**Background**

Drivers with an older single-height radio opening want a car CD player and FM/AM receiver that shows only a display while driving. A motorised front panel swings open to give access to the keys and the disc entry. We would sell it to car-audio shops at 100,000 units a year.

**Goals**

- Open, the panel has turned 110 to 140 degrees from shut, so that its inner face looks up at the driver. It opens within 2.5 s and stays where it stops.
- The two main key groups are at least 30 mm across.
- Plays 120 mm discs (IEC 60908) on ordinary roads; receives FM 87.5 to 108 MHz and AM 530 to 1,710 kHz.
- Drives four 4 ohm loudspeakers with at least 40 W peak each.
- The visible display comes off by hand, against theft.

**Constraints**

- Case to ISO 7736, 178 x 50 mm, in the dashboard's sleeve, with the fitting kit's M5 rear support stud.
- At most 185 mm deep behind the front of the frame. The shut panel stands at most 25 mm in front of it; the open panel hangs at most 20 mm below the case.
- Mass at most 1.5 kg.
- Supply 12 V, negative ground, through a 10 A fuse.
- A 25 N press on any key symbol, or a hand pushing the open panel, does no damage.
- 30,000 openings; air in the dashboard from -20 to 70 °C.
- Factory cost at most 55 euros.

The maker is a car-electronics factory with moulding, sheet-metal, die-casting, machining and board lines. Its suppliers cover extrusions, springs, rubber, turned and headed parts, glass, motors, drives, plating and printing.

---

**What the opening leaves**

The case is fixed at 178 x 50 mm, and a 120 mm disc must lie flat in it. In height, the main board ends 5 mm above the underside, the deck floor is at 17.5 mm, the disc enters at 40.8 mm and the cover closes at 50 mm. In depth, the loaded disc's rim reaches 138.5 mm behind the frame's front. The deck's hinge follows at 146 mm and the rear wall at 153 mm.

The hardest load given is 25 N on a key of the open panel, because the panel then hangs out in front of its supports.

**Where the keys go**

Keys on the fixed frame would be cheaper to wire. But the open panel hides the frame up to 21 mm, and the disc slot starts at 39.6 mm. That leaves 18 mm for groups that must be 30 mm across. So the keys go on the panel's inner face and the display on its outer face. Each side is a shell 9 mm deep. Back to back with a 0.2 mm gap they make 18.2 mm, and the display half clips off. The rocker pads are 35.5 mm across, and eight cores of flat cable cross to the case.

**Swinging the panel clear**

A plain hinge where the panel's lower eye sits when shut would be simplest. Turned 125 degrees about it, the panel would hang 22 mm below the case, and its rounded back corner would run nearly 6 mm into the frame's lower edge. The eye therefore has to move forward and up as the panel turns.

Two arms a side do this. An eye arm swings 17 degrees and carries the panel's lower edge. A stud arm swings 48 degrees, and its stud slides in a slot in the panel's side and sets the tilt. Each arm has a follower stud in a groove of one toothed cam, which turns 150 degrees and drives both arms both ways.

**One motor for two sides**

Two motors would need control to keep the panel square. The cost limit favours one motor and a 3 mm steel cross shaft with a pinion at each end.

The motor's worm has a lead of 1.57 mm on a 6 mm pitch diameter, which is 4.8 degrees. At a friction of 0.1 the friction angle is 5.7 degrees, so the worm holds the panel without current. From worm to cam the reduction is 30 x 30/14 x 72/14 = 331, so 150 degrees take 138 motor turns, or 1.4 s at 6,000 rpm. Thirty thousand openings and closings are about 23 hours of running, which suits a small brushed motor.

A locked worm would let a pushing hand strip teeth. The worm wheel therefore sits in a slip clutch. A curved washer presses with 23 N, and 23 x 0.2 x 3.9 mm x 2 faces gives about 36 N mm. That is an estimated 8 N at the panel's lip.

**Keeping a thumb's force out of the gears**

With the panel open, the stud is 8.5 mm from the eye and the key symbols are 16.5 mm from it. A 25 N press puts 25 x 16.5 / 8.5 = 49 N on the studs, nearly all on the near side. I use 50 N. It acts 24.4 mm from the arm's pivot and the follower sits at 13 mm, so the follower sees 94 N.

I end the followers' slots in the steel brackets exactly at the open position, so this force goes into steel and not into the acetal cams. It bends the follower stud's 3 mm tail with 94 N x 4.6 mm / 2.65 mm³ = 160 MPa. When the panel is shut, the cams press all four arms into rubber stops, which takes up the play.

**Getting the disc in**

A tray must come out about 120 mm. Only 143 mm lies between frame and rear wall, so 23 mm of it would stay in its rails. A driven roller behind a 125 x 2.4 mm slot needs no such travel. The roller is waisted from 8.4 to 6.8 mm, so it touches only the disc's rim.

The disc runs 6 mm right of centre. That leaves 13 mm between roller arm and deck wall on the left for the gears. When the disc arrives, its rim pushes a trigger that turns a cam into mesh. The cam drops the arm by 5 degrees, and a magnetic clamp grips the disc. The optical unit floats on four oil-filled rubber dampers against road shocks. The roller arm twists easily, so each side has its own spring.

**Sheet, plastic and casting**

At 100,000 a year, progressive dies and moulds pay for themselves.

- Chassis, cover, brackets and deck are stamped from galvanised steel, which needs no painting. The chassis is 0.91 mm and the cover 0.61 mm. Making both 1.21 mm would add about 0.24 kg and pass the mass limit, so 1.21 mm is kept for the brackets and deck frame, which need M2 threads drawn into the sheet, and for the roller arm.
- The panel arms are blanked from 1.52 mm S355, tumbled and zinc-plated. They are flat, so one blank serves left and right.
- The rear wall is one A380 casting with 9 mm fins. It is heat sink, socket plate and M5 anchor together, which saves a separate sink.
- The panel's shells are PC-ABS with 1.5 mm walls and draft. The front frame is ABS.
- Cams are acetal, against steel studs. Gears that meet acetal gears are mostly PA6.
- To hold cost, one pinion serves in four places, one bush in four and one headed pivot in seven.

**Bought in**

Optical unit, both motors, tuner module, amplifier chip, temperature sensor, clamp diodes, displays, switches, sockets, dampers and screws are bought. None of them repays its own development at this price.

Fingers can touch the display's contacts whenever the display is off. The key board and the display board therefore each carry an array of clamp diodes against static. One of the six contacts is ground, and the array clamps the other five.

**Order of assembly**

1. Stake the pins and arms to the brackets, clip on the cams and join the sides with the cross shaft. Lower the drive into the chassis and screw it from below.
2. Screw on the front frame with eject key and shutter. Long drivers reach its upper screws through holes in the chassis' rear flanges.
3. Lower in the main board with the rear wall, then the finished deck. The deck's screws also clamp the board.
4. Hang the key panel on the studs, fit the two pivot screws and push the display on.
5. Fit cover and fuse, then test.

**Check against the brief**

- Case 178 x 50 mm, M5 thread in the rear wall: met.
- Depth behind the frame's front: met, 165 mm over fins and fuse.
- Shut panel in front of the frame: met, 18.6 mm over the display's key.
- Open panel below the case: met, 15 mm, which is the lowest point of its travel.
- Panel angle: met, 125 degrees.
- Opening time: met at rated speed, 1.4 s; to be tested at -20 °C.
- Stays where it stops: to be tested, greased and under vibration. The worm locks only while its friction stays above about 0.08.
- Key groups: met, 35 mm.
- 25 N on a key: met by calculation for the follower studs, 160 MPa against about 300 MPa at yield. Arms and brackets have still to be worked out; the plastic panel is to be tested.
- Hand on the panel: the clutch's slip force is to be tested. Pushed down, the panel rests on its steel stops, and 11 N at the lip's corner loads the studs like 25 N on a key. The buyer must name the hand's force, and studs and arms be sized for it.
- Display off by hand: two ramped catches; the pull is to be tested.
- Disc playback on the road and radio bands: to be tested.
- 40 W peak: missed at 12 V, to be tested at 14 V. The chip is rated at 4 x 50 W, but that needs the 14 V of a running engine; 12 V across 4 ohms gives at most 36 W. Will the buyer accept 40 W with the engine running only? Otherwise the amplifier needs a step-up converter, which the model below still lacks, before release, and its draw on the 10 A fuse and its noise in the AM band must be checked.
- 12 V, negative ground: met, the deck's screws earth the board to the chassis.
- 10 A fuse: not shown. Four full sine outputs at 14 V draw 4 x 0.64 x 3.5 A = 9.0 A; the rest must be added and the volume capped to suit.
- Mass: met, about 1.35 kg.
- 30,000 openings and -20 to 70 °C: to be tested.
- 55 euros: not costed; that has to be done before release.

Weak spot that must go before release; the model below still has it:

- Hold in a crash: missed. The case has no side catches, so the M5 stud alone holds it in the sleeve. In a crash it could fly at the passengers, so the chassis needs side catches that lock into the sleeve. Where the sleeve's openings lie, how hard the catches must hold and how they are released past the front frame has to be worked out on the dashboard's sleeve.

Weak spots still open:

- The rear wall is an estimated 5.5 K/W, so 10 W of loss heats it by 55 K. It suits music, not steady full power, where the chip cuts itself back. In 70 °C air that would be 125 °C, enough to burn a hand and soften PVC leads. A temperature sensor on the main board therefore touches the wall beside the chip, in heat-conducting paste. From 90 °C the controller, not yet drawn on the board, turns the volume down, and at 95 °C it switches the amplifier off. In 70 °C air that leaves at most 25 / 5.5 = 4.5 W of loss, which costs loudness in a hot car. Unless the buyer accepts that, the fins must grow into the nearly 20 mm of depth left. The leads in the box have PVC for 105 °C. A wall at 95 °C still burns a hand, so the fitting sheet says to keep the car's own leads off the fins and to let the radio cool before pulling it out. Until the fins have a touch guard, that hazard remains.

- Play may use up to 0.2 of the 0.25 mm that a pad moves its switch. Whether every key still clicks is to be tested; if not, the pads need less play.
- Clamp and disc have only about 1 mm of air when playing, so a hard bump can bottom them. If discs then skip, the dampers must be stiffer.
- The trigger's reset depends on its grease lasting. Should that fail, it needs a stronger spring.
- The clamp lies loose until a disc is loaded. If it rattles, its seat needs a soft ring.

design.py (build123d, millimetres) builds the pieces and their assembly, and ends with product, the parts list, where each made piece names the folder of its shop programs. Its other words: bodies: what moves as one, the first standing still; joins: how the copies of a body hold; joints: a tree, each at 0 in the pose drawn; stops: copies that meet at the end of a range; loops: pins that close a linkage; couples: gears, screws, belts and cables; followers: pushed along until they touch; springs: their two ends; cables: drawn only; order: each copy with the way it comes from, and how far; show: about six seconds of the product at work; stands: false if it is held, hung or bolted down; mounted: what a wall, door or bench holds; along: threaded on before the wire is fixed; pushed: stays until it is moved on; part_of: the larger machine; in_place: wound, tied or threaded where it sits; yearly: how many are made in a year; spec: the ratings, loads, sizes and flows of such a product. Part 1 of 3:

FILE: design.py
"""Car CD player and FM/AM receiver with a motorised front panel, drawn with the panel open."""
from math import acos, copysign, cos, degrees, pi, radians, sin, tan

from build123d import *


X, Y, Z = Vector(1, 0, 0), Vector(0, 1, 0), Vector(0, 0, 1)
SIDES = (-1, 1)
CUT = Mode.SUBTRACT
UP = (Align.CENTER, Align.CENTER, Align.MIN)


def polar(r, angle):
    return Vector(r * cos(radians(angle)), r * sin(radians(angle)))


def turned(point, pivot, angle):
    return pivot + (point - pivot).rotate(Axis.Z, angle)


def pole(start, end, angle):
    """The pivot about which start comes to end by turning through angle."""
    return (start + end) / 2 + Z.cross(end - start) / (2 * tan(radians(angle / 2)))


def meshed(driver, phase, way, teeth):
    """Where a tooth of the driven gear points; the driver has a tooth at phase, and the driven gear lies toward way."""
    return way + 180 + 180 / teeth - (phase - way) * driver / teeth


# Case: x from its middle, y from the front of the frame, z from its underside
WIDTH, HEIGHT, DEPTH = 178, 50, 161  # ISO 7736
STAND_H, STAND_Y, STAND_D = 28, 37, 101
T_COVER, T_CASE, T, T_ARM = 0.61, 0.91, 1.21, 1.52  # sheet gauges; every bend has an inner radius of one thickness
DRAFT = 1
M2, M25, CLEAR_M2, CLEAR_M25, NECK_H, PILOT, BOSS_D = 2, 2.5, 2.4, 2.9, 0.8, 1.6, 4.6
RUN, END_PLAY, KEY_PLAY = 0.15, 0.2, 0.3  # round a pin in a punched hole, along it, and over a key
EMBOSS_D, EMBOSS_H = 7, 2.5
SEAT_Z = T_CASE + EMBOSS_H
FOOT_X, FOOT_YS, DECK_X, DECK_YS = 68, (41, 55), 40, (54.5, 131.5)  # screws from below
EMBOSSES = [(s * x, y) for x, ys in ((FOOT_X, FOOT_YS), (DECK_X, DECK_YS)) for y in ys for s in SIDES]
BACK_Y = DEPTH - T_CASE
SINK_SCREWS = [(s * 83, z) for s in SIDES for z in (10, 32)]
COVER_SCREWS = [(s * 60, 45) for s in SIDES]

# Sub panel
FRAME_D, RIM, RECESS, FLOOR, SEAM_Z, SCOOP = 9.5, 2.5, 4, 2, 22.5, 0.8
DISC_X, SLOT_W, SLOT_Z, SLOT_H, SCOOP_Z = 6, 125, 40.8, 2.4, 34.5
ARM_SLOT = [(82.5, 7), (82.5, 37.3), (76.5, 37.3), (76.5, 27.5), (75.2, 26.5), (72.6, 13), (72.6, 7)]
EJECT_AT, EJECT_D = (-65, 33), 12.5
BOSS_Y, TOP_Z = 12.5, 43  # where the sub panel's bosses end, and the upper ones' height
TOP_SCREWS, LOW_SCREWS, SUB_SCREWS = [(s * 82.5, TOP_Z) for s in SIDES], [(s * 42, 16) for s in SIDES], [(-54, 29), (-26, 29)]
FLEX_X, FLEX_Z, FLEX_W, FLEX_H, DUCT = -15, 7, 10, 3, 1.4  # the flat cable's way in
SHUTTER_AT, SHUTTER_T, SHUTTER_TURN, NOSE = (32, 30.5), 2, 19, (11, 31.5)  # NOSE: (y, z) of the roller arm's corner that works the shutter

# Main board and rear wall
MAIN_T, BOARD_T = 1.6, 1
MAIN_Z = SEAT_Z + MAIN_T
SINK_Y, SINK_T, FIN_PITCH, FIN_T, FIN_H = 153, 3, 6, 2.4, 9
SUPPORT_AT, M5 = (0, -34), 5  # the thread for the rear support stud of ISO 7736 fitting kits
POWER_X, POWER_W, POWER_H, FUSE_X = -48, 42, 16, 16
AMP_W, AMP_T, AMP_Z = 29, 4.5, 19
AMP_SCREWS = [(s * 13, AMP_Z) for s in SIDES]
SINK_HOLES = [(x, -z) for x, z in SINK_SCREWS + COVER_SCREWS + AMP_SCREWS]
PHONO_X, PHONO_PITCH, PHONO_D = 42, 14, 8.3  # IEC 60603-11 phono sockets
PHONOS = [(i * PHONO_PITCH, 7.5 + k * PHONO_PITCH) for i in (-1, 0, 1) for k in (0, 1)]
AERIAL_X, AERIAL_H, AERIAL_D = 72, 8, 10
POWER_LUGS, PHONO_LUGS, AERIAL_LUGS = [(s * (POWER_W / 2 + 4), POWER_H / 2) for s in SIDES], [(s * PHONO_PITCH / 2, 14.5) for s in SIDES], [(0, 17)]
SOCKET_SCREWS = [(middle + x, MAIN_Z + z) for middle, lugs in ((POWER_X, POWER_LUGS), (PHONO_X, PHONO_LUGS), (AERIAL_X, AERIAL_LUGS)) for x, z in lugs]
TUNER_AT = (78, 119)
SENSOR_AT, SENSOR = (18, SINK_Y - 1.5), (4, 3, 8)  # beside the amplifier, against the rear wall
PLUGS = {"panel": (FLEX_X, 54), "sub board": (1, 54), "loading motor": (12, 54), "optics": (25, 54), "play switch": (52, 54), "switches": (50, 78), "panel motor": (-78, 102)}
SUB_PLUG, KEY_PLUG = (-36, 27.5), (FLEX_X, 15)

# Front panel: x across, y up the key face, z out of it. The display is a like stack, back to back with it.
PANEL_H, KEY_W, PANEL_W, SHELL_D, SHELL_GAP, WALL, LID_T = 42, 150, 160, 9, 0.2, 1.5, 1.3
KEY_R, DISPLAY_R, EYE_BOSS = 2, 5.5, 6.5
OPEN_AT, OPEN_TILT, SHUT_AT = Vector(-25.7, 9.8), 35, Vector(1, HEIGHT / 2)
PAD_X, PAD, PAD_PROUD, KEY, KEY_GAP, ROCK_X, TRUNNION_D = 53.5, 35.5, 1, 11, 0.25, 12.5, 4.3
WINDOW, WINDOW_Y, CREASE_Y, CREASE_W = (60, 11.5, 5), 2, 16.5, 78
SCREEN, OPEN_KEY_X = (100, 22, 2), -64
BOARD_Z, LCD_H, SWITCH_H, KEY_TRAVEL = -6.3, 3.5, 4.3, 0.25
TRUNNION_Z, FLANGE_Z, BASE_T = (BOARD_Z - WALL) / 2, -WALL - KEY_PLAY, SHELL_D + BOARD_Z - BOARD_T
KEY_SCREWS = [(s * x, y) for s in SIDES for x, y in ((26, -14), (26, 14), (71.5, -16))]
CORNER_SCREWS = [(s * 67, 17.2) for s in SIDES]  # they hold the key base beside the gates in its rails
RIB_X = (70.5, 72.5)  # between each pad and the stud's tip
DISPLAY_SCREWS = [(s * 57, k * 12) for s in SIDES for k in SIDES]
HOOK_Y, HOOK_W, CATCH_Z, BARB, LEAD_IN = 15.5, 10, -SHELL_D - SHELL_GAP - LID_T, 0.7, (0.5, 0.9)
LINK_AT, LINK = (15, -13), (13, 4)  # spring contacts to the display
KEY_SWITCHES = [(s * PAD_X + k * ROCK_X, 0) for s in SIDES for k in (-1, 0, 1)]

# Panel drive: points are (y, z) of the case, with the panel open
MODULE, BACKLASH, TIGHT = 0.5, 0.1, 0.08  # TIGHT takes the play out of gears and bushes; flats drive the gears, and shoulders, clips or a neighbour keep each in place
CAM_TEETH, WHEEL_TEETH, PINION_TEETH, LOAD_TEETH = 72, 30, 14, 56
EYE, STUD_OPEN, STUD_SHUT = Vector(16.5, -4.5), Vector(8, -4.5), Vector(-8.5, -4.5)  # (y, z) of the panel
GATE_Y, GATE_W = 12, 3.4  # where a stud enters its slot in the panel
SHOULDER_D, SHOULDER, PIVOT_THREAD, PIVOT_PILOT, PIVOT_BOSS, ARM_PLAY = 3.5, 3.8, 6, 2, 5, 0.1  # the pivot screws; play in the arms' eyes
A_SWING, B_SWING, CAM_TURN = -48, 17, 150  # from open to shut
A_TIP, B_TIP = (OPEN_AT + p.rotate(Axis.Z, OPEN_TILT) for p in (STUD_OPEN, EYE))
A_PIVOT = pole(A_TIP, SHUT_AT + STUD_SHUT.rotate(Axis.Z, -90), A_SWING)
B_PIVOT = pole(B_TIP, SHUT_AT + EYE.rotate(Axis.Z, -90), B_SWING)
A_CRANK, B_CRANK = (13, 45), (15, -25)  # radius and angle of the follower pins
A_PIN, B_PIN = A_PIVOT + polar(*A_CRANK), B_PIVOT + polar(*B_CRANK)
TAIL, TAIL_W = 25, 5  # where the eye arm works the position switches
# Shut, the cams hold all four arms 0.6 to 0.9 deep in rubber; open, they press the studs through the buffers onto their stops. That takes the play out of the linkage
BUFFER_D, BUFFER_T, BUFFER_AT, BUMPER_Y, BUMPER_H = 12, 2, A_PIN + polar(7.6, 162), 29.5, 2.5
CAM_AT, SHAFT_WAY, WHEEL_WAY = Vector(27, 21.5), -30, 60
STAGE = MODULE * (WHEEL_TEETH + PINION_TEETH) / 2
SHAFT_AT = CAM_AT + polar(MODULE * (CAM_TEETH + PINION_TEETH) / 2, SHAFT_WAY)
WHEEL_AT = SHAFT_AT + polar(STAGE, WHEEL_WAY)
WORM_D, WORM_TURNS, MOTOR_PITCH = 6, 6, 11
WORM_Z, LEAD = WHEEL_AT.Y + (MODULE * WHEEL_TEETH + WORM_D) / 2, pi * MODULE
BRACKET_X, BRACKET_END, COLLAR, CAM_COLLAR, SPACER, SHIM = 75.3, 60, 0.5, 0.9, 4, 0.5
OUTER_X, MOTOR_Y = BRACKET_X + T, BRACKET_END + 2 * T
A_X, B_X, CAM_X, GEAR_FACE = OUTER_X + SPACER, OUTER_X + SHIM, BRACKET_X - CAM_COLLAR, OUTER_X + COLLAR
CAM_T, CAM_HUB, GROOVE, GROOVE_PLAY, SLOT_PLAY = 3.2, 4.4, 2.2, 0.1, 0.4
PINION_W, IDLER_W, WHEEL_W, GEAR_HUB, SHAFT_HUB, LOAD_HUB = 3.5, 4.7, 2.5, 8.6, 5, 10.5
HUB_D, CLUTCH_D, CLUTCH_T, CLUTCH_ROOM, CLUTCH_FREE = 5, 11, 0.8, 0.8, 1.2  # the clutch slips at 36 N mm, which is 8 N on the open panel's lip
WORM_X = -(GEAR_FACE + PINION_W + WHEEL_W / 2)
SHAFT_D, FLAT, BUSH_D, BUSH_FLANGE, BUSH_L = 3, 1, 4.8, 0.8, 1.6  # FLAT: from the axis, as on the N20 motor's shaft
PIN_GROOVE, SHAFT_GROOVE = (1.5, 0.5), (2.3, 0.7)  # for E-clips DIN 6799 1.5 and 2.3
PINION_X, BUSH_END = OUTER_X - BUSH_L - END_PLAY - PINION_W, OUTER_X + BUSH_FLANGE + END_PLAY
CROSS_ENDS, CROSS_GROOVES = (-BUSH_END - SHAFT_HUB, BUSH_END + 2), [BUSH_END]
CROSS_FLATS = [(CROSS_ENDS[0], -PINION_X), (PINION_X, CROSS_ENDS[1])]
SWITCH_T, SWITCH_HOLE, SWITCH_PEG, PEG_D, SWITCH_TRAVEL, SWITCH_PRESS = 3.5, 7.5, 3.6, 1.5, 2, 0.8

# Staked pins: the sheet's thickness, the tail's diameter, and the (diameter, length) of each step above the sheet
TAIL_D, PIN_D, GEAR_BORE, STUD_D, STUD_COLLAR, PIVOT_D, JOURNAL_D, PIVOT_HEAD = 2, 2.4, 2.6, 3, 4.4, 4, 5.2, (8, 1.1)
SLOT_TOP = EYE.Y + STUD_D / 2 + 0.1  # the level in the key face that the studs run on
STAKE_SPREAD, STAKE_H, PIN_POINT, SHAFT_POINT, STUD_END = 1.4, 0.4, 0.2, 0.3, CAM_X - GROOVE + 0.4
GEAR_PINS = {"Cam pin": (CAM_COLLAR, CAM_HUB), "Gear pin": (COLLAR, GEAR_HUB), "Loading pin": (COLLAR, LOAD_HUB)}
CLIP_AT = {name: sum(sizes) + END_PLAY for name, sizes in GEAR_PINS.items()}
PINS = {
    **{name: (T, TAIL_D, [(4, collar), (PIN_D, hub + END_PLAY + 1.2)]) for name, (collar, hub) in GEAR_PINS.items()},
    "A pivot": (T, PIVOT_D, [(PIVOT_D, SPACER), (JOURNAL_D, T_ARM + END_PLAY), PIVOT_HEAD]),  # its journal clamps the spacer to the bracket
    "B pivot": (T, STUD_D, [(PIVOT_D, SHIM + T_ARM + END_PLAY), PIVOT_HEAD]),
    **{name: (T_ARM, STUD_D, [(STUD_COLLAR, collar), (STUD_D, x - STUD_END - collar)]) for name, x, collar in (("Long stud", A_X, 3.5), ("Short stud", B_X, 1.7))},
    "Thrust stud": (T, TAIL_D, [(3, COLLAR), (TAIL_D, 4.5)]),
    "Switch rivet": (T, TAIL_D, [(TAIL_D, SWITCH_T), (3.6, 0.8)]),
}

# CD deck, drawn with the disc just fed in
DISC_D, DISC_T, DISC_HOLE = 120, 1.2, 15  # IEC 60908
SPINDLE_Y, TABLE_Z, TRAVERSE_Z = 78.5, 37.7, 28
READ, PICKUP_FRONT = (23, 58), 10  # IEC 60908: from the lead-in, with the table of contents, to the end of the music
DECK_FRONT, DECK_BACK, DECK_Z, WALL_X, LEDGE_Z = 62, 124, 17.5, 69.5, 45.5
DAMPERS = [(s * 38, y) for s in SIDES for y in (-8, 39)]
CHEEK, ARM_TOP, ARM_LOW, ARM_DROP, CLAMP_Z = DISC_D / 2 + 1, 46.5, 32, 5, 42.6
CLAMP_D = 30  # IEC 60908: clamp and turntable grip the disc in its clamping area, 26 to 33 across
FENCE_Y, FENCE_Z = 36, 43  # behind the guide the cheeks step up past the disc's rim, and steer it to within the reach of the turntable's cone
CLAMP_Y, CLAMP_FLOOR, CLAMP_RIM, CLAMP_PLAY = SPINDLE_Y + 0.4, 1.5, 1, 1.5  # it comes down over the spindle
CONE_H, MAGNET, KEEPER = 1.5, (8, 2), (4.3, 9, 0.8)
GEAR_X = DISC_X - CHEEK - T
HINGE_AT, ROLLER_AT, ROLLER_D, WAIST_D = Vector(146, 40.5), Vector(24, 36.5), 8.4, 6.8
IDLER_WAY, LOADER_WAY, LOAD_WAY = -30, 215, 10
IDLER_AT = ROLLER_AT + polar(STAGE, IDLER_WAY)
LOADER_AT = IDLER_AT + polar(STAGE, LOADER_WAY)
LOAD_AT = IDLER_AT + polar(MODULE * (LOAD_TEETH + PINION_TEETH) / 2, LOAD_WAY)
SNAIL_R, SNAIL_GAP, TRIP_TURN, DROP_TURN, REST_TURN = 4, 0.7, 12, 95, 15
LOAD_FACE, LOAD_T, LOAD_SECTOR, TRACK_DEPTH = GEAR_HUB - IDLER_W + 0.3, 2.8, 20, 1.9
TRACK = [(-TRIP_TURN, 6), (0, 8), (55, 8), (DROP_TURN + REST_TURN, 10.4)]  # the loading cam's turn, and the radius of the trigger's stud there
TRIGGER_X, TRIGGER_STUD, TRIGGER_PINS = GEAR_X + T + SHIM, LOAD_AT + X * TRACK[1][1], [LOAD_AT + X * y for y in (17, 72)]
TRIP, RETREAT = TRACK[0][1] - TRACK[1][1], TRACK[-1][1] - TRACK[1][1]
FINGER_Y, BAR_Y, RETURN_X, RETURN_L, RETURN_D, RETURN_WIRE = SPINDLE_Y + DISC_D / 2, 129, DISC_X, 21, 3, 0.25  # the spring pulls in line with the finger
# The pin beside the finger and the cheek's front pin keep the trigger from cocking; the cheek's rear pin has no shim and only bears weight
# All three pins, their shims and slots are greased at assembly: plastic-safe PAO grease, NLGI 2, -40 to 120 C
FINGER_W, FINGER_PIN, FINGER_LUG = 8, Vector(DISC_X + 12, 141), (10, 14)
THRUST_AT = LOAD_AT + Y * (SNAIL_R + SNAIL_GAP + TAIL_D / 2)
MESH_X = GEAR_X - COLLAR - (GEAR_HUB - IDLER_W - WHEEL_W)
ROLLER_ENDS = (MESH_X - PINION_W - 2, DISC_X + CHEEK + T + BUSH_FLANGE)
ROLLER_FLATS, ROLLER_GROOVES = [(ROLLER_ENDS[0], MESH_X)], [MESH_X - PINION_W - SHAFT_GROOVE[1]]
ROD_END, ROD_GROOVES = WALL_X + T + 2, [x + side for x in (-WALL_X - T, GEAR_X) for side in (-0.1 - SHAFT_GROOVE[1], T + 0.1)]
GUIDE_X, SPRING_X, SPRING_Y, SPRING_Z, SPRING_D, SPRING_WIRE = 64, -62.5, 92, 27, 7, 0.7
SPRING_L, SPRING_FREE = LEDGE_Z - T - SPRING_Z, 13.8
# The roller arm twists easily, so each side has its spring and both cones grip the rim: the left one pulls, and the right one pushes up from the deck's floor
BALANCE_AT, BALANCE_L, BALANCE_FREE, NECK_D, NECK_L = (59.4, 118.5), ARM_TOP - DECK_Z, 37, 4.2, 1.3
LOADER_PITCH, WASHER_T, PLAY_Y = 9, 0.3, 104
CHEEK_LAG = 0.4  # over the play switch, the sprung right cheek drops so much less than the left

# Where the position switches stand: the free tip of the plunger and the way that it points
# Each signals just before the end of the move; the motor then runs on for 0.2 s under its current limit, into the rubber or the snail's rest
OPEN_SWITCH, SHUT_SWITCH = ((B_PIVOT + polar(TAIL, a) - polar(TAIL_W / 2 - SWITCH_PRESS, a + way), a + way) for a, way in ((B_CRANK[1], 90), (B_CRANK[1] + B_SWING, -90)))
PLAY_SWITCH = (turned(Vector(PLAY_Y, ARM_LOW), HINGE_AT, ARM_DROP) + Y * (SWITCH_PRESS + CHEEK_LAG), 90)


# ---------------------------------------------------------------- features

def outline(*corners, mode=Mode.ADD):
    """A closed outline in the open sketch; a corner is (u, v) or (u, v, radius)."""
    with BuildLine() as line:
        FilletPolyline(*[tuple(c)[:2] for c in corners], radius=[(*c, 0)[2] for c in corners], close=True)
    make_face(line.edges(), mode=mode)


def span(u0, u1, v0, v1, r=0, mode=Mode.ADD):
    """A rectangle between limits in the open sketch."""
    with Locations(((u0 + u1) / 2, (v0 + v1) / 2)):
        RectangleRounded(abs(u1 - u0), abs(v1 - v0), r, mode=mode) if r else Rectangle(abs(u1 - u0), abs(v1 - v0), mode=mode)


def discs(d, points, mode=Mode.SUBTRACT):
    with Locations(*points):
        Circle(d / 2, mode=mode)


def cushion(size):
    """The keys' outline: a square with bowed sides and round corners."""
    with BuildSketch() as sketch:
        with BuildLine():
            for a in range(0, 360, 90):
                ThreePointArc(polar(0.59 * size, a - 45), polar(size / 2, a), polar(0.59 * size, a + 45))
        make_face()
        fillet(sketch.vertices(), 0.27 * size)
    return sketch.sketch


def drafted(plan, z0, z1):
    """A prism of the plan that narrows from z0 up to z1."""
    with BuildPart() as prism:
        extrude(Pos(0, 0, z0) * plan, z1 - z0, dir=Z)
        draft(prism.faces().sort_by(Axis.Z)[1:-1], Plane.XY.offset(z0), DRAFT)
    return prism.part


def teeth(count, phase=0):
    """The outline of an involute spur gear, 20 degrees, with a tooth at phase."""
    pitch = MODULE * count / 2
    base, root, tip = pitch * cos(radians(20)), pitch - 1.25 * MODULE, pitch + MODULE
    involute = lambda r: tan(a := acos(min(base / r, 1))) - a
    half = lambda r: degrees((LEAD - BACKLASH) / (4 * pitch) + involute(pitch) - involute(r))
    start = max(base, root)
    flank = (start, (start + tip) / 2, tip)
    with BuildSketch() as sketch:
        with BuildLine():
            for k in range(count):
                a, step = phase + k * 360 / count, 360 / count
                for s in SIDES:
                    ThreePointArc(*[polar(r, a + s * half(r)) for r in flank])
                Line(polar(tip, a - half(tip)), polar(tip, a + half(tip)))
                Polyline(*[polar(r, a + b) for r, b in dict.fromkeys([(start, half(start)), (root, half(start)), (root, step - half(start)), (start, step - half(start))])])
        make_face()
    return sketch.sketch


def d_bore():
    with BuildSketch() as sketch:
        Circle((SHAFT_D - TIGHT) / 2)
        span(FLAT - TIGHT / 2, SHAFT_D, -SHAFT_D, SHAFT_D, mode=CUT)
    return sketch.sketch


def travel_slots(points, width, low, high, angle=0):
    """Slots at an angle to u in the open sketch, for pins that move from low to high."""
    with Locations(*[p + polar((low + high) / 2, angle) for p in points]):
        SlotCenterToCenter(high - low, width, angle, mode=CUT)


def bend(t, corner, a, b, length):
    """A square bend in sheet t. corner: the middle of its outer corner; a, b: the ways that its legs run from there."""
    with BuildSketch(Plane(Vector(corner) + (a + b) * 2 * t, -a, a.cross(b))) as ring:
        Circle(2 * t)
        Circle(t, mode=CUT)
        span(0, 2 * t, 0, 2 * t, mode=Mode.INTERSECT)
    extrude(ring.sketch, length / 2, both=True)


def flange(t, corner, a, b, length, reach, r=1):
    """A bend and its leg along b, which ends at reach from the corner with corners of radius r."""
    bend(t, corner, a, b, length)
    with BuildSketch(Plane(corner, b, a)) as leg:
        outline((2 * t, -length / 2), (reach, -length / 2, r), (reach, length / 2, r), (2 * t, length / 2))
    extrude(leg.sketch, t, dir=a)


def pierce(d, way, points, depth=2):
    with Locations(*[Plane(p, z_dir=way) for p in points]):
        Hole(d / 2, depth)


def posts(d, points, z, height, draft=DRAFT):
    """Round bosses that stand on the level z."""
    with BuildSketch(Plane.XY.offset(z)) as feet:
        discs(d, points, Mode.ADD)
    extrude(feet.sketch, height, taper=draft)


def tapped_necks(points, z, way):
    """M2 threads in collars that are drawn out of the sheet's face at z."""
    posts(M2 + T, points, z, way * NECK_H, 0)
    pierce(M2, Z, [(*p, z) for p in points])

def spring_neck(z, way):
    """A collar, drawn out of the sheet's face at z, that seats an end of the balance spring."""
    posts(NECK_D + T, [BALANCE_AT], z, way * NECK_L, 0)
    pierce(NECK_D, Z, [(*BALANCE_AT, z)])


def switch_holes(*switches):
    """Each position switch is held by a rivet and a peg."""
    for d, back in ((TAIL_D, SWITCH_HOLE), (PEG_D + 0.1, SWITCH_PEG)):
        discs(d, [tip - polar(back, way) for tip, way in switches])


def ring_groove(size, z):
    """A groove of (diameter, width) round a shaft along z."""
    with BuildSketch(Plane.XY.offset(z)) as ring:
        Circle(SHAFT_D)
        Circle(size[0] / 2, mode=CUT)
    extrude(ring.sketch, size[1], mode=CUT)


def screw_bosses(points, z, height, depth, d=BOSS_D, pilot=PILOT):
    """Bosses for tapping screws that hang from the level z."""
    posts(d, points, z, -height)
    with BuildSketch(Plane.XY.offset(z - height)) as mouths:
        discs(pilot, points, Mode.ADD)
    extrude(mouths.sketch, depth, taper=0.6 * DRAFT, mode=CUT)

# ---------------------------------------------------------------- case

def make_chassis():
    t, half, front, end = T_CASE, WIDTH / 2 - 2 * T_CASE, 48, DEPTH - 2 * T_CASE
    with BuildPart() as chassis:
        with BuildSketch():
            span(-half, half, FRAME_D, end)
            span(-front, front, 0, BOSS_Y + 2 * t, mode=CUT)
            for s in SIDES:
                span(s * front, s * (front + 2), 0, BOSS_Y + 4 * t, 0.9, CUT)  # bend relief
        extrude(amount=t)
        for s in SIDES:
            bend(t, (s * WIDTH / 2, (FRAME_D + end) / 2, 0), -s * X, Z, end - FRAME_D)
            with BuildSketch(Plane.YZ.offset(s * WIDTH / 2)):
                span(FRAME_D, end, 2 * t, HEIGHT)
            extrude(amount=-s * t)
            flange(t, (s * WIDTH / 2, DEPTH, HEIGHT / 2 + 1.6), -Y, -s * X, HEIGHT - 4.8, 11)
        flange(t, (0, BOSS_Y, 0), Y, Z, 2 * front, 20.5)
        with BuildSketch(Plane.XZ.offset(-BOSS_Y)):
            with Locations((FLEX_X, FLEX_Z)):
                RectangleRounded(FLEX_W + 2 * DUCT + 0.4, FLEX_H + 2 * DUCT + 0.4, 2)
            discs(CLEAR_M2, LOW_SCREWS, Mode.ADD)
        extrude(amount=-t, mode=CUT)
        for z, mode in ((t, Mode.ADD), (0, CUT)):
            with Locations(*[(x, y, z) for x, y in EMBOSSES]):
                Cone(EMBOSS_D / 2 + EMBOSS_H, EMBOSS_D / 2, EMBOSS_H, align=UP, mode=mode)
        pierce(CLEAR_M2, Z, [(x, y, SEAT_Z) for x, y in EMBOSSES])
        pierce(CLEAR_M25, Y, [(x, DEPTH, z) for x, z in SINK_SCREWS])
        pierce(5, Y, [(x, DEPTH, z) for x, z in TOP_SCREWS])  # the driver's way to the sub panel's upper screws
    return chassis.part


def make_cover():
    t, half, front, back, lip, skirt = T_COVER, WIDTH / 2 - T_CASE - 0.1, FRAME_D + 0.1, BACK_Y + T_COVER, HEIGHT - RIM - 0.1, (24, 145)
    with BuildPart() as cover:
        with BuildSketch(Plane.XY.offset(HEIGHT)):
            span(-half, half, front + 2 * t, back - 2 * t - 0.5, 0.5)
            span(-70, 70, back - 4, back - 2 * t)
            for s in SIDES:
                span(s * (half - 2 * t), s * WIDTH, *skirt, mode=CUT)
                for y in (skirt[0] - 1, skirt[1]):
                    span(s * (half - 3.5 * t), s * WIDTH, y, y + 1, 0.4, CUT)  # bend reliefs
        extrude(amount=-t)
        for s in SIDES:
            flange(t, (s * half, sum(skirt) / 2, HEIGHT), -s * X, -Z, skirt[1] - skirt[0], 5)
        flange(t, (0, back, HEIGHT), -Y, -Z, 140, 3.5)
        with BuildSketch(Plane.XZ.offset(-back)):  # tabs between the fins
            for x, z in COVER_SCREWS:
                span(x - 4, x + 4, z - 4, z + 3.5, 1)
        extrude(amount=t)
        flange(t, (0, front, HEIGHT), Y, -Z, 170, HEIGHT - lip - t, 0)
        flange(t, (0, front + t, lip - t), Z, -Y, 170, 3.5)  # hooks under the frame
        pierce(CLEAR_M25, Y, [(x, back, z) for x, z in COVER_SCREWS])
    return cover.part


def make_heat_sink(tapped=True):
    """The rear wall."""
    high = BACK_Y - SINK_Y - SINK_T
    with BuildPart() as sink:
        with BuildSketch():
            span(1.3 - WIDTH / 2, WIDTH / 2 - 1.3, -T_CASE - 0.2, T_COVER + 0.2 - HEIGHT, 2)
        extrude(amount=SINK_T, taper=2)
        with BuildSketch(Plane.XY.offset(SINK_T)):
            for k in range(-12, 13):
                x = k * FIN_PITCH
                low = 4 if abs(x) < 8 else 34 if 20 < x < 66 else 25
                span(x - FIN_T / 2, x + FIN_T / 2, -low, -{FIN_PITCH: 28, COVER_SCREWS[1][0]: 40}.get(abs(x), 45), 0.8)
        extrude(amount=FIN_H, taper=2)
        posts(6.5, SINK_HOLES, SINK_T, high, 3)
        posts(2 * M5 + 1, [SUPPORT_AT], SINK_T, FIN_H, 2)
        with BuildSketch(Plane.XY.offset(SINK_T + FIN_H)):
            discs(3.9, [SUPPORT_AT], Mode.ADD)
        extrude(amount=-SINK_T - FIN_H, taper=3, mode=CUT)
        with BuildSketch():
            with Locations((POWER_X, -MAIN_Z - POWER_H / 2)):
                RectangleRounded(POWER_W + 1.6, POWER_H + 1.6, 1.5)
            discs(PHONO_D + 3.2, [(PHONO_X + x, -MAIN_Z - z) for x, z in PHONOS], Mode.ADD)
            discs(AERIAL_D + 1, [(AERIAL_X, -MAIN_Z - AERIAL_H)], Mode.ADD)
        extrude(amount=SINK_T, taper=-4, mode=CUT)
        if tapped:
            pierce(M25, Z, SINK_HOLES, 10)
            pierce(M5, Z, [SUPPORT_AT], 15)
            pierce(CLEAR_M2, Z, [(x, -z) for x, z in SOCKET_SCREWS], SINK_T)
    return sink.part


def make_sub_panel():
    """The front frame; z points forward, and x and y are the case's x and z."""
    back, left, right, top = RECESS + FLOOR, DISC_X - SLOT_W / 2, DISC_X + SLOT_W / 2, SLOT_Z + SLOT_H / 2
    with BuildPart() as frame:
        with BuildSketch(Plane.XY.offset(-FRAME_D)):
            span(-WIDTH / 2, WIDTH / 2, 0, HEIGHT, 0.6)
        extrude(amount=FRAME_D, taper=DRAFT)
        for z, depth in ((0, -RECESS), (-FRAME_D, FRAME_D - back)):
            with BuildSketch(Plane.XY.offset(z)):
                span(RIM - WIDTH / 2, WIDTH / 2 - RIM, RIM, HEIGHT - RIM, 0.6)
            extrude(amount=depth, taper=DRAFT, mode=CUT)
        with BuildSketch(Plane.XY.offset(-RECESS)):
            span(-73, 73, SEAM_Z - 0.5, SEAM_Z + 0.5)
            outline((left, top), (left, top - 3.4), (DISC_X, SCOOP_Z), (right, top - 3.4), (right, top))
        extrude(amount=-SCOOP, mode=CUT)
        with BuildSketch():
            span(left, right, top - SLOT_H, top)
            for s in SIDES:
                outline(*[(s * x, z, 0.4) for x, z in ARM_SLOT])
            discs(EJECT_D, [EJECT_AT], Mode.ADD)
            with Locations((FLEX_X, FLEX_Z)):
                RectangleRounded(FLEX_W, FLEX_H, 1)
        extrude(amount=-back, mode=CUT)
        for wall, taper, mode in ((DUCT, DRAFT, Mode.ADD), (0, -DRAFT, CUT)):  # a duct keeps the cable off the chassis' edge
            with BuildSketch(Plane.XY.offset(-back)), Locations((FLEX_X, FLEX_Z)):
                RectangleRounded(FLEX_W + 2 * wall, FLEX_H + 2 * wall, 1 + wall)
            extrude(amount=back - BOSS_Y - 2 * T_CASE, taper=taper, mode=mode)
        screw_bosses(TOP_SCREWS + LOW_SCREWS + SUB_SCREWS, -back, BOSS_Y - back, 6.6)
        screw_bosses([SHUTTER_AT], -back, BOSS_Y - back, 6.6, PIVOT_BOSS + 0.4, PIVOT_PILOT)
    return frame.part


def make_shutter():
    """As the roller arm drops, it presses the tail down and the blade bars the slot to a second disc."""
    tail, reach = NOSE[1] - SHUTTER_AT[1], DISC_X + CHEEK + 3.5 - SHUTTER_AT[0]
    with BuildPart() as shutter:
        with BuildSketch():
            outline((-36, -2.5, 1), (reach, -2.5, 1), (reach, tail, 1), (-12, tail, 3), (-17, 6, 1), (-36, 6, 1))
            Circle(SHOULDER_D)
        extrude(amount=-SHUTTER_T)
        posts(SHOULDER_D + 2.5, [(0, 0)], 0, END_PLAY - SHOULDER, 0)
        Hole(SHOULDER_D / 2 + 0.1)
    return shutter.part


def make_eject_key():
    """z = 0 is the front of its flange."""
    with BuildPart() as key:
        posts(EJECT_D + 2, [(0, 0)], 0, -1, 0)
        posts(EJECT_D - 2 * KEY_GAP, [(0, 0)], 0, KEY_PLAY + FLOOR + 0.8)
        fillet(key.edges().group_by(Axis.Z)[-1], 0.5)
        with BuildSketch(Plane.XY.offset(-1)):
            Circle(EJECT_D / 2 - WALL)
        extrude(amount=2.8, taper=DRAFT, mode=CUT)
        posts(2.5, [(0, 0)], 1.8, RECESS + FLOOR + KEY_PLAY + SWITCH_H - BOSS_Y - 1.8)
    return key.part


def make_sub_board():
    with BuildPart() as board:
        with BuildSketch():
            span(-69.5, -22, 24, 38.5, 1)
            discs(CLEAR_M2, SUB_SCREWS)
        extrude(amount=BOARD_T)
    return board.part


def make_main_board():
    with BuildPart() as board:
        with BuildSketch():
            half = [(58, 49.5, 1), (58, 94, 1), (85, 94, 1), (85, SINK_Y - 0.5, 1)]
            outline(*half, *[(-x, y, r) for x, y, r in half[::-1]])
            discs(2.7, [(s * DECK_X, y) for s in SIDES for y in DECK_YS])  # plated: they earth the board to the chassis
        extrude(amount=MAIN_T)
    return board.part


# ---------------------------------------------------------------- panel drive

def make_bracket(s):
    """The plate that carries one side's arms and cam, and the cover's front on its top lug."""
    foot, front, low, top = (36, BRACKET_END), BOSS_Y + 2 * T, SEAT_Z + 2 * T, HEIGHT - T_COVER
    with BuildPart() as bracket:
        with BuildSketch(Plane.YZ.offset(s * BRACKET_X)):
            outline((11.5, 2.5, 2), (foot[0] - 2, 2.5, 1), (foot[0] - 2, low + 1.5, 0.9), (foot[0], low + 1.5, 0.9), (foot[0], low), (BRACKET_END, low), (BRACKET_END, WORM_Z + 9),
                    (50, WORM_Z + 9, 2), (46, 43, 2), (30, 43, 2), (26, top, 1), (21, top, 1), (19, TOP_Z + 3.5, 1), (front, TOP_Z + 3.5), (front, TOP_Z - 3.5), (front + 1.5, TOP_Z - 3.5, 0.9), (front + 1.5, TOP_Z - 5.5, 0.9), (11.5, TOP_Z - 5.5, 1))
            discs(PIVOT_D, [A_PIVOT])
            discs(STUD_D, [B_PIVOT, BUFFER_AT])
            discs(TAIL_D, [CAM_AT, WHEEL_AT] if s < 0 else [CAM_AT])
            discs(BUSH_D, [SHAFT_AT])
            if s > 0:
                switch_holes(OPEN_SWITCH, SHUT_SWITCH)
            # The open panel rests on the ends of the studs' slots, which spares cams and gears a hand's load
            for pivot, (r, angle), swing, d in ((A_PIVOT, A_CRANK, A_SWING, STUD_D), (B_PIVOT, B_CRANK, B_SWING, STUD_COLLAR)):
                SlotArc(Edge.make_three_point_arc(*[pivot + polar(r, angle + a) for a in (copysign(degrees(SLOT_PLAY / r), swing), swing / 2, swing)]), d + 2 * SLOT_PLAY, mode=CUT)
        extrude(amount=T, dir=s * X)
        flange(T, (s * OUTER_X, sum(foot) / 2, SEAT_Z), Z, -s * X, foot[1] - foot[0], 13)
        tapped_necks([(s * FOOT_X, y) for y in FOOT_YS], SEAT_Z + T, 1)
        flange(T, (s * BRACKET_X, BOSS_Y, TOP_Z), Y, s * X, 7, 10.7)
        pierce(CLEAR_M2, Y, [(x, BOSS_Y, z) for x, z in TOP_SCREWS])
        if s < 0:
            flange(T, (-BRACKET_X, MOTOR_Y, WORM_Z), -Y, -X, 18, 11)
            with BuildSketch(Plane.XZ.offset(-MOTOR_Y)):
                span(WORM_X + 2.1, -WIDTH, WORM_Z - 2.1, WORM_Z + 2.1, 2)
                discs(1.8, [(WORM_X, WORM_Z + k * MOTOR_PITCH / 2) for k in SIDES], Mode.ADD)
            extrude(amount=T, mode=CUT)
    return bracket.part


def make_arm_a():
    """The stud arm; the notches in its back clear the top of its slot."""
    with BuildPart() as arm:
        with BuildSketch():
            outline((11.1, 2.8, 3), (19.5, 2.8, 3), (30, 17, 3), (9, 37, 2), (3.5, 35.3, 2), (-4, 30.6, 0.7), (-4, 28.6, 0.7), (-11, 23.8, 1), (-11, 20.5, 0.7), (-14.5, 17.5, 2),
                    *[(*tuple(A_TIP + polar(4.4, OPEN_TILT + a))[:2], 2.9) for a in (135, 225)], (-7.5, 11.5, 4), (4.5, 22.5, 2), (9.5, 22.5, 2))
            discs(JOURNAL_D + ARM_PLAY, [A_PIVOT])
            discs(STUD_D, [A_TIP, A_PIN])
            discs(5.1, [B_TIP])  # lets the pivot screw in
        extrude(amount=T_ARM)
    return arm.part


def make_arm_b():
    """The eye arm, with the tail that works the position switches."""
    with BuildPart() as arm:
        with BuildSketch():
            SlotCenterPoint((B_TIP + B_PIVOT) / 2, B_TIP, 7.4)
            SlotCenterPoint((B_PIN + B_PIVOT) / 2, B_PIN, 7)
            discs(9, [B_PIVOT], Mode.ADD)
            SlotCenterPoint(B_PIVOT + polar(TAIL / 2 + 0.5, B_CRANK[1]), B_PIVOT, TAIL_W)
            discs(SHOULDER_D + ARM_PLAY, [B_TIP])
            discs(PIVOT_D + ARM_PLAY, [B_PIVOT])
            discs(STUD_D, [B_PIN])
        extrude(amount=T_ARM)
    return arm.part


def make_cam(s):
    """The toothed cam, grooved on z = 0."""
    half = STUD_D / 2 + GROOVE_PLAY
    with BuildPart() as cam:
        extrude(teeth(CAM_TEETH, meshed(PINION_TEETH, 0, SHAFT_WAY + 180, CAM_TEETH)), CAM_T, dir=-s * Z)
        posts(6, [(0, 0)], 0, -s * CAM_HUB, 0)
        with BuildSketch():
            Circle(GEAR_BORE / 2)
        extrude(amount=-s * CAM_HUB, mode=CUT)
        for pin, pivot, swing in ((A_PIN, A_PIVOT, A_SWING), (B_PIN, B_PIVOT, B_SWING)):
            over = copysign(degrees(GROOVE_PLAY / (pin - pivot).length), swing)
            path = Edge.make_spline([(turned(pin, pivot, (swing + over) * k / 15) - CAM_AT).rotate(Axis.Z, -CAM_TURN * k / 15) for k in range(-1, 16)])
            with BuildSketch():
                with BuildLine():
                    flanks = [[path @ (k / 20) + Z.cross(path % (k / 20)) * side * half for k in range(21)] for side in SIDES]
                    for flank in flanks:
                        for k in range(0, 20, 2):
                            ThreePointArc(*flank[k:k + 3])
                    for end, way in enumerate(SIDES):
                        ThreePointArc(flanks[0][-end], path @ end + (path % end) * way * half, flanks[1][-end])
                make_face()
            extrude(amount=GROOVE, dir=-s * Z, mode=CUT)
    return cam.part


def make_keyed_gear(count, width, hub):
    with BuildPart() as gear:
        extrude(teeth(count), width, dir=Z)
        posts(5.2, [(0, 0)], 0, hub, 0)
        extrude(d_bore(), hub, dir=Z, mode=CUT)
    return gear.part


def make_reduction_gear():
    with BuildPart() as gear:
        extrude(teeth(PINION_TEETH), IDLER_W, dir=Z)
        extrude(Pos(0, 0, IDLER_W) * teeth(WHEEL_TEETH), WHEEL_W, dir=Z)
        posts(HUB_D, [(0, 0)], 0, GEAR_HUB, 0)
        Hole(GEAR_BORE / 2)
    return gear.part


def make_clutch_pinion():
    """The worm wheel turns on its hub and is sprung against its flange, so that a hand on the panel strips no teeth.."""
    with BuildPart() as gear:
        extrude(teeth(PINION_TEETH), PINION_W, dir=Z)
        posts(CLUTCH_D, [(0, 0)], PINION_W, CLUTCH_T, 0)
        posts(HUB_D, [(0, 0)], 0, GEAR_HUB, 0)
        chamfer(gear.edges().group_by(Axis.Z)[-1], PIN_POINT)
        Hole(GEAR_BORE / 2)
    return gear.part


def make_worm_wheel():
    with BuildPart() as wheel:
        extrude(teeth(WHEEL_TEETH), WHEEL_W, dir=Z)
        Hole(CLUTCH_D / 2 + 0.2, CLUTCH_T)
        Hole(HUB_D / 2 + 0.1)
    return wheel.part


def pin_tail(name):
    """The length of a pin's tail before it is staked."""
    return PINS[name][0] + STAKE_H * STAKE_SPREAD ** 2


def make_pin(name, staked=True):
    """A pin that is staked into sheet below z = 0.."""
    (sheet, tail, steps), z = PINS[name], 0
    with BuildPart() as pin:
        posts(tail, [(0, 0)], 0, -sheet if staked else -pin_tail(name), 0)
        if staked:
            posts(tail * STAKE_SPREAD, [(0, 0)], -sheet, -STAKE_H, 0)
        for d, length in steps:
            posts(d, [(0, 0)], z, length, 0)
            z += length
        chamfer(pin.edges().group_by(Axis.Z)[-1], PIN_POINT)
        if name in CLIP_AT:
            ring_groove(PIN_GROOVE, CLIP_AT[name])
    return pin.part


def make_shaft(ends, flats=(), grooves=()):
    """A shaft along z between ends, with flats (from, to) that face +x and grooves for E-clips.."""
    with BuildPart() as shaft:
        posts(SHAFT_D, [(0, 0)], ends[0], ends[1] - ends[0], 0)
        chamfer(shaft.edges().filter_by(GeomType.CIRCLE), SHAFT_POINT)
        for start, end in flats:
            with BuildSketch(Plane.XY.offset(start)):
                span(FLAT, SHAFT_D, -SHAFT_D, SHAFT_D)
            extrude(amount=end - start, mode=CUT)
        for z in grooves:
            ring_groove(SHAFT_GROOVE, z)
    return shaft.part


def make_cross_shaft():
    return make_shaft(CROSS_ENDS, CROSS_FLATS, CROSS_GROOVES)


def make_roller_shaft():
    return make_shaft(ROLLER_ENDS, ROLLER_FLATS, ROLLER_GROOVES)


def make_hinge_rod():
    return make_shaft((-ROD_END, ROD_END), grooves=ROD_GROOVES)


def make_bush():
    with BuildPart() as bush:
        posts(6.2, [(0, 0)], 0, BUSH_FLANGE, 0)
        posts(BUSH_D + TIGHT, [(0, 0)], 0, -BUSH_L, 0)
        Hole(SHAFT_D / 2 + 0.1)
    return bush.part

# ---------------------------------------------------------------- front panel

def key_outline(inset=0):
    with BuildSketch() as sketch:
        half = [(PANEL_W / 2, -PANEL_H / 2, 6), (PANEL_W / 2, -13, 3), (KEY_W / 2, -10, 1), (KEY_W / 2, PANEL_H / 2, 3)]
        outline(*half, *[(-x, y, r) for x, y, r in half[::-1]])
        if inset:
            offset(amount=-inset)
    return sketch.sketch


def display_outline(inset=0):
    with BuildSketch() as sketch:
        RectangleRounded(PANEL_W - 2 * inset, PANEL_H - 2 * inset, 6 - inset)
    return sketch.sketch


def dome(plan, radius, inset):
    """A cover's solid form, with its face on z = 0 and its edge rounded, less inset all round."""
    with BuildPart() as body:
        add(drafted(plan(inset), -SHELL_D, -inset))
        fillet(body.edges().group_by(Axis.Z)[-1], radius - inset)
    return body.part

def notches():
    """The key face's slots for the studs, and the flat cable's way out."""
    with BuildPart() as cuts:
        with BuildSketch(Plane.XY.offset(SLOT_TOP)):
            for s in SIDES:
                span(s * (KEY_W / 2 - 2), s * (KEY_W / 2 + 1), STUD_SHUT.X - 2, GATE_Y + GATE_W / 2)
            span(FLEX_X - FLEX_W / 2, FLEX_X + FLEX_W / 2, PANEL_H / 2 - 2, PANEL_H / 2 + 1)
        extrude(amount=-SHELL_D, taper=-DRAFT)
    return cuts.part


def lid(plan, t, screws, heads, link):
    """The plate that closes a shell and clamps its board; the other lid's screw heads sink into it."""
    extrude(Pos(0, 0, -SHELL_D) * plan(WALL + 0.2), t, dir=Z)
    with BuildSketch(Plane.XY.offset(-SHELL_D)) as holes:
        discs(CLEAR_M2, screws, Mode.ADD)
        discs(4.4, heads, Mode.ADD)
        with Locations(link):
            RectangleRounded(LINK[0] + 1, LINK[1] + 1, 0.5)
    extrude(holes.sketch, 2, mode=CUT)


def make_key_face():
    pads, opening, side = [(s * PAD_X, 0) for s in SIDES], cushion(PAD + 2 * KEY_GAP), KEY_W / 2
    with BuildPart() as face:
        add(dome(key_outline, KEY_R, 0))
        add(dome(key_outline, KEY_R, WALL), mode=CUT)
        with BuildSketch():
            span(-CREASE_W / 2, CREASE_W / 2, CREASE_Y - 0.4, CREASE_Y + 0.4)
        extrude(amount=-0.45, mode=CUT)
        with BuildSketch():
            with Locations(*pads):
                add(opening)
            with Locations((0, WINDOW_Y)):
                RectangleRounded(*WINDOW)
        extrude(amount=-WALL, mode=CUT)
        screw_bosses(KEY_SCREWS, -WALL, -WALL - BOARD_Z, 5)
        with BuildSketch(Plane.XY.offset(-WALL)):  # ribs that carry a key press past the studs' slots
            for s in SIDES:
                span(s * RIB_X[0], s * RIB_X[1], -14.5, 14.5)
            with Locations(*pads):
                add(opening, mode=CUT)
        extrude(amount=BOARD_Z + WALL, taper=DRAFT / 2)
        with BuildSketch(Plane.XY.offset(-WALL)):  # the studs' running faces tie them to the sides
            for s in SIDES:
                span(s * (RIB_X[1] - 0.5), s * (side - 1), STUD_SHUT.X - 1.5, GATE_Y + GATE_W / 2 + 0.5)
        extrude(amount=SLOT_TOP + WALL)
        with BuildSketch(Plane.XY.offset(-WALL)):  # bosses of the pivot screws and the corner screws
            for s, (x, y) in zip(SIDES, CORNER_SCREWS):
                span(x - s * BOSS_D / 2, s * (side - 1), GATE_Y + GATE_W / 2 + 0.1, GATE_Y + GATE_W / 2 + PIVOT_BOSS, 0.5)
                span(x - 1.5, x + 1.5, y, PANEL_H / 2 - 1)
            with Locations(*pads):
                add(opening, mode=CUT)
        extrude(amount=BOARD_Z - BOARD_T + WALL, taper=DRAFT)
        with BuildSketch(Plane.XY.offset(BOARD_Z - BOARD_T)):
            discs(PILOT, CORNER_SCREWS, Mode.ADD)
        extrude(amount=6, taper=0.6 * DRAFT, mode=CUT)
        with BuildSketch(Plane.XY.offset(-WALL)):  # bearings of the pads
            with Locations(*pads), GridLocations(TRUNNION_D + 1.5, PANEL_H - 3.6, 2, 2):
                Rectangle(1.2, 2)
        extrude(amount=BOARD_Z + WALL, taper=DRAFT)
        pierce(PIVOT_PILOT, X, [(s * side, EYE.X, EYE.Y) for s in SIDES], EYE_BOSS)
        add(notches(), mode=CUT)
    return face.part


def make_key_base():
    side, tip = KEY_W / 2, CATCH_Z - BARB - LEAD_IN[1]
    with BuildPart() as base:
        lid(key_outline, BASE_T, KEY_SCREWS + CORNER_SCREWS, DISPLAY_SCREWS, LINK_AT)  # backs the whole board against a hard press
        with BuildSketch(Plane.XY.offset(-SHELL_D)):  # rails under the studs, with a gate to hang the panel on
            for s in SIDES:
                span(s * (side - 2), s * (side - 0.2), STUD_SHUT.X - 1.5, GATE_Y - GATE_W / 2)
        extrude(amount=SHELL_D + EYE.Y - STUD_D / 2 - 0.1, taper=DRAFT)
        with BuildSketch(Plane.XY.offset(-SHELL_D)):
            for s in SIDES:
                span(-HOOK_W / 2 - 1, HOOK_W / 2 + 1, s * (HOOK_Y - 2.6), s * (HOOK_Y + 1.5), 0.5)
                span(s * (STUD_END - 0.5), s * side, GATE_Y - GATE_W / 2, GATE_Y + GATE_W / 2)
        extrude(amount=BASE_T, mode=CUT)
        with BuildSketch(Plane.YZ):  # folded hooks with a ramp each way, so that the display pulls off by hand
            outline(*[(HOOK_Y + y, z) for y, z in ((-3.9, -SHELL_D), (-3.75, -3), (-0.25, -3), (-0.1, CATCH_Z + 0.1), (BARB, CATCH_Z - BARB), (BARB - LEAD_IN[0], tip),
                                                    (-1.3, tip), (-1.45, -4.3), (-2.5, -4.3), (-2.6, -SHELL_D))])
            mirror(about=Plane.YZ)
        extrude(amount=HOOK_W / 2, both=True)
    return base.part


def make_key_board():
    with BuildPart() as board:
        with BuildSketch():
            span(-72, 72, -19.2, 19.2, 2)
            for s in SIDES:
                span(s * 60, s * 75.5, -19.2, -13, 2)
                span(-HOOK_W / 2 - 1, HOOK_W / 2 + 1, s * (HOOK_Y - 4.5), s * PANEL_H, 1, CUT)
                span(s * 64, s * PANEL_W, 13.5, PANEL_H, 1, CUT)
            discs(CLEAR_M2, KEY_SCREWS)
        extrude(amount=BOARD_T)
    return board.part


def make_rocker_pad():
    ceiling = PAD_PROUD - 1.4
    with BuildPart() as pad:
        add(drafted(cushion(PAD), TRUNNION_Z, PAD_PROUD))
        fillet(pad.edges().group_by(Axis.Z)[-1], 0.8)
        add(drafted(cushion(PAD - 2.8), TRUNNION_Z, ceiling), mode=CUT)
        extrude(Pos(0, 0, ceiling) * cushion(KEY + 3), WALL + ceiling, dir=-Z)
        extrude(cushion(KEY + 2 * KEY_GAP), WALL, both=True, mode=CUT)
        posts(2.5, [(s * ROCK_X, 0) for s in SIDES], ceiling, BOARD_Z + SWITCH_H - ceiling)
        for s in SIDES:  # trunnions
            with BuildSketch(Plane.XZ.offset(s * (PAD / 2 - 1.1))):
                discs(TRUNNION_D, [(0, TRUNNION_Z)], Mode.ADD)
            extrude(amount=s * 2.5)
    return pad.part


def make_key():
    """The centre key of a pad, and the display's open key."""
    top = PAD_PROUD + 0.4
    with BuildPart() as key:
        add(drafted(cushion(KEY), FLANGE_Z, top))
        fillet(key.edges().group_by(Axis.Z)[-1], 0.6)
        extrude(Pos(0, 0, FLANGE_Z) * cushion(KEY + 2.4), 1, dir=-Z)
        add(drafted(cushion(KEY - 2.2), FLANGE_Z - 1, top - 1.2), mode=CUT)
        posts(2.2, [(0, 0)], top - 1.2, BOARD_Z + SWITCH_H - top + 1.2)
    return key.part


def make_window(w, h, r):
    with BuildPart() as window:
        with BuildSketch():
            RectangleRounded(w - 0.3, h - 0.3, r - 0.15)
        extrude(amount=-WALL)
        with BuildSketch(Plane.XY.offset(-WALL)):
            RectangleRounded(w + 3, h + 3, r)
        extrude(amount=-1)
    return window.part


def make_display_shell():
    with BuildPart() as cover:
        add(dome(display_outline, DISPLAY_R, 0))
        add(dome(display_outline, DISPLAY_R, WALL), mode=CUT)
        with BuildSketch():
            RectangleRounded(*SCREEN)
            with Locations((OPEN_KEY_X, 0)):
                add(cushion(KEY + 2 * KEY_GAP))
        extrude(amount=-WALL, mode=CUT)
        screw_bosses(DISPLAY_SCREWS, -WALL, -WALL - BOARD_Z, 5)
    return cover.part


def make_display_back():
    with BuildPart() as back:
        posts(BOSS_D, DISPLAY_SCREWS, -SHELL_D, BASE_T, 0)
        lid(display_outline, LID_T, DISPLAY_SCREWS, [(x, -y) for x, y in KEY_SCREWS], (LINK_AT[0], -LINK_AT[1]))
        with BuildSketch(Plane.XY.offset(-SHELL_D)):
            for s in SIDES:
                span(-HOOK_W / 2 - 0.15, HOOK_W / 2 + 0.15, s * (HOOK_Y - 2.4), s * HOOK_Y)
            for x, y in CORNER_SCREWS:  # notches for their heads
                span(x - 2.2, x + 2.2, 2.2 - y, -PANEL_H, 2)
        extrude(amount=LID_T, mode=CUT)
        chamfer([e for e in back.edges().filter_by(Axis.X).group_by(Axis.Z)[0] if abs(e.center().X) < 1 and abs(abs(e.center().Y) - HOOK_Y) < 1], *LEAD_IN, reference=back.faces().sort_by(Axis.Z)[0])  # 29 degrees, as on the hooks
    return back.part


def make_display_board():
    with BuildPart() as board:
        with BuildSketch():
            span(-74, 74, -18, 18, 3)
            for s in SIDES:
                span(-HOOK_W / 2 - 1, HOOK_W / 2 + 1, s * (HOOK_Y - 2.6), s * PANEL_H, 1, CUT)
            discs(CLEAR_M2, DISPLAY_SCREWS)
        extrude(amount=BOARD_T)
    return board.part


# ---------------------------------------------------------------- CD deck

def make_deck_frame():
    under, half, ledge = DECK_Z - T, WALL_X - T, (ROLLER_AT.X - 8, ROLLER_AT.X + 8)
    with BuildPart() as frame:
        with BuildSketch(Plane.XY.offset(under)):
            span(-half, half, DECK_FRONT, DECK_BACK)
            span(DISC_X - 26, DISC_X + 26, DECK_FRONT + 10, DECK_BACK - 10, 3, CUT)
            span(MESH_X - 7, MESH_X, DECK_FRONT - 3, DECK_FRONT + 3, 1, CUT)  # clears the lowered loading cam
            discs(6, [(DISC_X + x, SPINDLE_Y + y) for x, y in DAMPERS])
        extrude(amount=T)
        for s in SIDES:
            top = LEDGE_Z - 2 * T
            bend(T, (s * (WALL_X + T), (DECK_FRONT + DECK_BACK) / 2, under), -s * X, Z, DECK_BACK - DECK_FRONT)
            with BuildSketch(Plane.YZ.offset(s * WALL_X)):
                outline((ledge[0], top), (ledge[0], 33, 2), (50, 30, 3), (DECK_FRONT, 25, 3), (DECK_FRONT, DECK_Z + T), (DECK_BACK, DECK_Z + T), (DECK_BACK, 28, 3),
                        (HINGE_AT.X + 4.5, 36, 2), (HINGE_AT.X + 4.5, 45, 3), (DECK_BACK, 45, 3), (DECK_BACK - 6, top, 3))
                discs(SHAFT_D + RUN, [HINGE_AT])
                if s < 0:
                    discs(TAIL_D, [THRUST_AT])
                else:
                    switch_holes(PLAY_SWITCH)
            extrude(amount=T, dir=s * X)
            flange(T, (s * (WALL_X + T), ROLLER_AT.X, LEDGE_Z), -Z, -s * X, ledge[1] - ledge[0], 10)
            tapped_necks([(s * GUIDE_X, ROLLER_AT.X)], LEDGE_Z - T, -1)
            for edge, way in ((DECK_FRONT - 2 * T, -Y), (DECK_BACK + 2 * T, Y)):
                flange(T, (s * DECK_X, edge, DECK_Z), -way, -Z, 10, DECK_Z - MAIN_Z - 2 * T, 0)
                flange(T, Vector(s * DECK_X, edge, MAIN_Z) - way * T, Z, way, 10, 10)
            tapped_necks([(s * DECK_X, y) for y in DECK_YS], MAIN_Z + T, 1)
        flange(T, (-WALL_X - T, SPRING_Y, LEDGE_Z), -Z, X, 7, 11)
        pierce(2, Z, [(SPRING_X, SPRING_Y, LEDGE_Z)])
        spring_neck(DECK_Z, 1)
    return frame.part
